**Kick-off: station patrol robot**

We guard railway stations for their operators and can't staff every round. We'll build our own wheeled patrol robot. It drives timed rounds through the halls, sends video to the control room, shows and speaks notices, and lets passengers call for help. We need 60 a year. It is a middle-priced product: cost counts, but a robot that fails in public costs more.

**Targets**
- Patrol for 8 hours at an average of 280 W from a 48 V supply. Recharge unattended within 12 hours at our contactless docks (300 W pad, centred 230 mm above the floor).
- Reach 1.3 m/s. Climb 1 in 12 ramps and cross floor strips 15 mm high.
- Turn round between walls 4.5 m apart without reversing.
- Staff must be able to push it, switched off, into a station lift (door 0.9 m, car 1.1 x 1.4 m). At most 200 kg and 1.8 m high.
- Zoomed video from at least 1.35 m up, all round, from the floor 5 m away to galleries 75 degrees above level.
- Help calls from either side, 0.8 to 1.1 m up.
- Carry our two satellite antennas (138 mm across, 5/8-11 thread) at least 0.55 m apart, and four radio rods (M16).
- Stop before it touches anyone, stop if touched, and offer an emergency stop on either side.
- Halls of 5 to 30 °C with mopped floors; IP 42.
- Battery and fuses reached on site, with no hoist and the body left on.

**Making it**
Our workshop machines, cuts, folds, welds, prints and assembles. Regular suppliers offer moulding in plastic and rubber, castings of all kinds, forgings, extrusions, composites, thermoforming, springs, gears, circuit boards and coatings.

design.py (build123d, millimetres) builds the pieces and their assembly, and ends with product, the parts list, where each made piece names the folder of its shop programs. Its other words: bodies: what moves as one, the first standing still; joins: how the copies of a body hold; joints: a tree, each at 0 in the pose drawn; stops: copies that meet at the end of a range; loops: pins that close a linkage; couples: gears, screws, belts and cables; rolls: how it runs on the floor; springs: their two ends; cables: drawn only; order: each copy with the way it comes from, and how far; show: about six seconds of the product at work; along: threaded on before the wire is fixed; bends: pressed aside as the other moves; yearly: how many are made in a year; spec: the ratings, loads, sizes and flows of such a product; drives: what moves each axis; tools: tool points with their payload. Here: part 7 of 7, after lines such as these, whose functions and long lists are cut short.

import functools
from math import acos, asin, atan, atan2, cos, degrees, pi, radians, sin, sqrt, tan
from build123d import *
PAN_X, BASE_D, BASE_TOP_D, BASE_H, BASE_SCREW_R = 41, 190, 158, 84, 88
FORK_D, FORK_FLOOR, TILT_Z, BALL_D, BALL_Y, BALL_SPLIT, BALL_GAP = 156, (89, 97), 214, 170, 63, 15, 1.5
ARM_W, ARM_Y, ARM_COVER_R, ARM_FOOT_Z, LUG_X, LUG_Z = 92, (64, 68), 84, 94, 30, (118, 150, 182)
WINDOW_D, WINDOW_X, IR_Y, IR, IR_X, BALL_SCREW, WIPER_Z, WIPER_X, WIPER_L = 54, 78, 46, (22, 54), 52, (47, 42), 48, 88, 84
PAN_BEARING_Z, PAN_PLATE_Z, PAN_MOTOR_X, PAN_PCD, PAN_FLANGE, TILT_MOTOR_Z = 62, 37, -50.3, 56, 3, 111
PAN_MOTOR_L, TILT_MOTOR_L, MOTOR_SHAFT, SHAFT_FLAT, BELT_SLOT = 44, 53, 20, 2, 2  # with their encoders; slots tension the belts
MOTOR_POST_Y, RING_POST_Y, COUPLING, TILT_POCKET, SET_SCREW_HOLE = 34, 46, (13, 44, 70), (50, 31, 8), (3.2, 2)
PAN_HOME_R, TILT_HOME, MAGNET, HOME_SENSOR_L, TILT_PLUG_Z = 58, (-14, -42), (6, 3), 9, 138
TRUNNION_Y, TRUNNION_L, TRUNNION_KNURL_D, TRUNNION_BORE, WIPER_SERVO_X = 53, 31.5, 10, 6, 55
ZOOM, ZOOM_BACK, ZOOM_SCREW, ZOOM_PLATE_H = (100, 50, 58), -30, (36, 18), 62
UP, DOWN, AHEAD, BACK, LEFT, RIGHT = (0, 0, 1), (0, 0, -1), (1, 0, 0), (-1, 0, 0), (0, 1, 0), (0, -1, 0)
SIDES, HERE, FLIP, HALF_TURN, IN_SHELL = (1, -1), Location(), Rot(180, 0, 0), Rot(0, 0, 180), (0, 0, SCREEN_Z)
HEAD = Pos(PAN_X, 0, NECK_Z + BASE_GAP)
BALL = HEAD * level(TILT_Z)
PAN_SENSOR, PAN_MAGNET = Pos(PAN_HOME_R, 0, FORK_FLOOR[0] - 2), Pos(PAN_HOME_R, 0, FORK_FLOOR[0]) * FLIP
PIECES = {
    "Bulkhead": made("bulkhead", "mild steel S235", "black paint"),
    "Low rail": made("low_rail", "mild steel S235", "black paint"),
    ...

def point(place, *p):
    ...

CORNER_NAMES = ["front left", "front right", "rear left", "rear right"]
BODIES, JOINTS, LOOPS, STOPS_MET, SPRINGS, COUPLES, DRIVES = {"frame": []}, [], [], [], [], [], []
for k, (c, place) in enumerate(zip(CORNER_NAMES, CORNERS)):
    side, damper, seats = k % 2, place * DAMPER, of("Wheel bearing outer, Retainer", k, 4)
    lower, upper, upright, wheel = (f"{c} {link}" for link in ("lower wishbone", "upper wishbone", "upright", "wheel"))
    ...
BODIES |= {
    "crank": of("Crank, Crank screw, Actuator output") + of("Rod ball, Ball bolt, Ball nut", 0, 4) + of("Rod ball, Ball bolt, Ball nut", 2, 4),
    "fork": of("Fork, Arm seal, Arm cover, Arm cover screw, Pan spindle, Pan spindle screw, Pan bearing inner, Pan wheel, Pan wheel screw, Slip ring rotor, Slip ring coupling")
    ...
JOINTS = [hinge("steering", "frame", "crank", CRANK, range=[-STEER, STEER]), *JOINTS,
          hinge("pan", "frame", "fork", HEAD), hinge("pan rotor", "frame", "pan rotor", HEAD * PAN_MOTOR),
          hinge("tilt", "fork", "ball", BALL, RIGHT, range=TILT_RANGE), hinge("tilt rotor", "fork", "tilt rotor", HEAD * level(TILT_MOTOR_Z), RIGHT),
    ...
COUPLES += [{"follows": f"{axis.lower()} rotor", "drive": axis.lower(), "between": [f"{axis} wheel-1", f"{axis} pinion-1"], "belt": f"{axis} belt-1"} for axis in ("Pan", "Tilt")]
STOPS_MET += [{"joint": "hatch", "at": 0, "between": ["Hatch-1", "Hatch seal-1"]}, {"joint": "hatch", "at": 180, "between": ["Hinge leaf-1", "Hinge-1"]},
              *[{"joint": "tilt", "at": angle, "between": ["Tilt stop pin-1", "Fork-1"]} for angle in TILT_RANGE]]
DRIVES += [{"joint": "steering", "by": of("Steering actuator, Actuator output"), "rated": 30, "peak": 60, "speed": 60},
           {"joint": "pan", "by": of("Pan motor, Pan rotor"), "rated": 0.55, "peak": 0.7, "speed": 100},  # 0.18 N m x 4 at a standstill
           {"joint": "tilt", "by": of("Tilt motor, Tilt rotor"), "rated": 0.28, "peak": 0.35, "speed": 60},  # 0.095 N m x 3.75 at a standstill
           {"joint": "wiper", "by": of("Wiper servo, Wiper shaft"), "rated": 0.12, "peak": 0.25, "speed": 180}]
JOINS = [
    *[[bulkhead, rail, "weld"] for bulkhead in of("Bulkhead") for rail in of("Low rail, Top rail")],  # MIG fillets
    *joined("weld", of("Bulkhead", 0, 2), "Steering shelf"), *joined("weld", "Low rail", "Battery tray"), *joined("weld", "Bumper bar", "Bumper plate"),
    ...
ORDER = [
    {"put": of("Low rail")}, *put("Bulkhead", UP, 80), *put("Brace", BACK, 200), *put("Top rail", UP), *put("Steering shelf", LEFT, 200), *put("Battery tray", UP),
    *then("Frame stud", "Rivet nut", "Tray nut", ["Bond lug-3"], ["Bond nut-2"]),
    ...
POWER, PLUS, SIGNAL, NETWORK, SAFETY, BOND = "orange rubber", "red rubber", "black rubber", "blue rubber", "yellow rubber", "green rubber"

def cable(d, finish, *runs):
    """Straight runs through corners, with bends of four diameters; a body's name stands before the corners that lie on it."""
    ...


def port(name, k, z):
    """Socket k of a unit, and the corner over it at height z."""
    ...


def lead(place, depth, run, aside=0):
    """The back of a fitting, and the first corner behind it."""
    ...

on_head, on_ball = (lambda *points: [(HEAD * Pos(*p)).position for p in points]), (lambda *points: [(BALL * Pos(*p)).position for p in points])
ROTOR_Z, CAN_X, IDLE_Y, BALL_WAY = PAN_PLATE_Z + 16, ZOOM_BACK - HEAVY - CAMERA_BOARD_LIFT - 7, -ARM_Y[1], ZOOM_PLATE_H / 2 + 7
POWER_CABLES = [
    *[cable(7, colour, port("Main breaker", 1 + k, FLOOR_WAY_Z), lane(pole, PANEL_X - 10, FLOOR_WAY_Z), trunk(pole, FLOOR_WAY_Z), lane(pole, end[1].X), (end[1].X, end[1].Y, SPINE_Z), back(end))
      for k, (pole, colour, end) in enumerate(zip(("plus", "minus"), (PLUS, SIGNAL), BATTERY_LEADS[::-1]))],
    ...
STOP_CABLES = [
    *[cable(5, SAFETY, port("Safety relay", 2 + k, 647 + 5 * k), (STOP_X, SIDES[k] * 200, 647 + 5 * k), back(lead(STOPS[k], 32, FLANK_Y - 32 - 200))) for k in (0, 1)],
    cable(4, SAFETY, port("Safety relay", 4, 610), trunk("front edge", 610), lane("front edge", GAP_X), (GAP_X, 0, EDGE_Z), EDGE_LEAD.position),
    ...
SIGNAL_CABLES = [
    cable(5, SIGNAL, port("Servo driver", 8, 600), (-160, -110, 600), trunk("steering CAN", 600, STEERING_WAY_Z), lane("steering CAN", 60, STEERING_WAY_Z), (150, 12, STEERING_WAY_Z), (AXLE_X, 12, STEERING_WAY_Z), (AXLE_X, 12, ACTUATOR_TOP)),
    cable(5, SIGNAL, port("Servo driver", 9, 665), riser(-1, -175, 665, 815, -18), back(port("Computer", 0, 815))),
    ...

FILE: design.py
HEAD_CABLES = [
    cable(4, SIGNAL, port("Head controller", 0, 970), (0, 20, 1060), on_head((PAN_MOTOR_X, 0, -80), (PAN_MOTOR_X, 0, PAN_PLATE_Z - PAN_MOTOR_L))),
    cable(2, SIGNAL, port("Head controller", 4, 970), (PAN_X + PAN_HOME_R, 0, 1080), lead(HEAD * PAN_SENSOR, HOME_SENSOR_L, 0)[0]),
    *[cable(d, finish, port(*socket, 980), (PAN_X, y, 1080), on_head((0, y, PAN_PLATE_Z - 26))) for d, finish, socket, y in ((6, SIGNAL, ("Head controller", 1), 4), (4, NETWORK, ("Network switch", 11), -4))],
    cable(2.5, SIGNAL, "fork", on_head((-2.8, 1, ROTOR_Z), (-2.8, 1, TILT_MOTOR_Z - 6), (-8, IDLE_Y - 3, TILT_MOTOR_Z - 6), (-19, IDLE_Y - 3, TILT_MOTOR_Z + 10), (-19, IDLE_Y - 3, TILT_PLUG_Z), (-9, IDLE_Y - 3, TILT_PLUG_Z))),
    cable(2.5, SIGNAL, "fork", on_head((9, IDLE_Y - 3, TILT_PLUG_Z), (19, IDLE_Y - 3, TILT_PLUG_Z), (19, IDLE_Y - 3, TILT_MOTOR_Z + 13), (8, IDLE_Y - 3, TILT_MOTOR_Z), (8, ARM_Y[1] - TILT_POCKET[2] - TILT_MOTOR_L, TILT_MOTOR_Z))),
    cable(1.5, SIGNAL, "fork", on_head(*[(TILT_HOME[0], -ARM_Y[0] - HOME_SENSOR_L - y, TILT_Z + TILT_HOME[1]) for y in (0, 5)], (-5, IDLE_Y - 10, TILT_PLUG_Z + 18), (-5, IDLE_Y - 3, TILT_PLUG_Z + 12), (-5, IDLE_Y - 3, TILT_PLUG_Z + 6))),
    cable(3, SIGNAL, "fork", on_head((1.5, -1.5, ROTOR_Z), (1.5, -1.5, TILT_MOTOR_Z), (0, -80, TILT_MOTOR_Z), (0, -80, TILT_Z)), "ball", on_ball((0, -35, 0), (-12, -35, -BALL_WAY), (CAN_X, -10, -BALL_WAY), (CAN_X, -10, -18))),
    cable(2, SIGNAL, "ball", on_ball((CAN_X, 0, -18), (CAN_X, 0, -BALL_WAY - 3), (-10, 0, -BALL_WAY - 3), (-10, 0, -ZOOM[2] / 2))),
    cable(2, SIGNAL, "ball", on_ball((CAN_X, 8, -18), (CAN_X, 8, -BALL_WAY), (0, 8, -BALL_WAY), (40, 0, -WIPER_Z), (60, 0, -WIPER_Z))),
    *[cable(2, SIGNAL, "ball", on_ball((CAN_X, s * 14, 18), (CAN_X, s * 14, BALL_WAY), (-15, s * 30, BALL_WAY), (35, s * IR_Y, 0), (IR_X, s * IR_Y, 0))) for s in SIDES],
    *[cable(2, SIGNAL, "ball", on_ball((CAN_X, y, 18), (CAN_X, y, WIPER_Z), (WIPER_SERVO_X - 30, y, WIPER_Z))) for y in (-2.5, 0, 2.5)]]
CABLES = POWER_CABLES + STOP_CABLES + SIGNAL_CABLES + HEAD_CABLES


product = {
    "name": "Station patrol robot", "yearly": 60, "pieces": PIECES, "bodies": BODIES, "joins": JOINS, "joints": JOINTS, "loops": LOOPS, "stops": STOPS_MET,
    "bends": [["Hatch seal-1", "Hatch-1"]], "couples": COUPLES, "springs": SPRINGS, "drives": DRIVES, "cables": CABLES, "order": ORDER,
    "tools": [{"on": "Zoom camera-1", "at": point(BALL, WINDOW_X, 0, 0), "payload_kg": 0}],
    "rolls": {"along": AHEAD, "wheels": [[f"{c} wheel", f"Tyre-{k + 1}"] for k, c in enumerate(CORNER_NAMES)]},
    "show": [{"move": {"roll": 600, "pan": 60}, "seconds": 1.5}, {"move": {"steering": 20, "pan": -70, "tilt": 35}, "seconds": 1.5},
             {"move": {"steering": -20, "pan": 0, "tilt": -12}, "seconds": 1.2}, {"move": {"steering": 0, "tilt": 0, "wiper": 130}, "seconds": 0.8},
             {"move": {"roll": 1100, "wiper": 0}, "seconds": 1.2}, {"light": True, "seconds": 0.6}],
    # 280 W on patrol: computer 60, screen 25, lamps and fans 25, network and sensors 50, head 22, relay, contactors and brakes 27, converters' loss 23, driving 45; 8 h take 88 % of the battery's 16 cells of 3.2 V and 50 Ah
    # IP 42 holds for the top and sides of the shell, whose buttons, sonars and cameras come with their own gaskets, and for the cased units; the chassis and the shell's underside are open
    "spec": {"grams": 150000, "size": [1230, 840, 1660], "volts": 48, "watts": 280, "ip": 42, "run_hours": 8}}
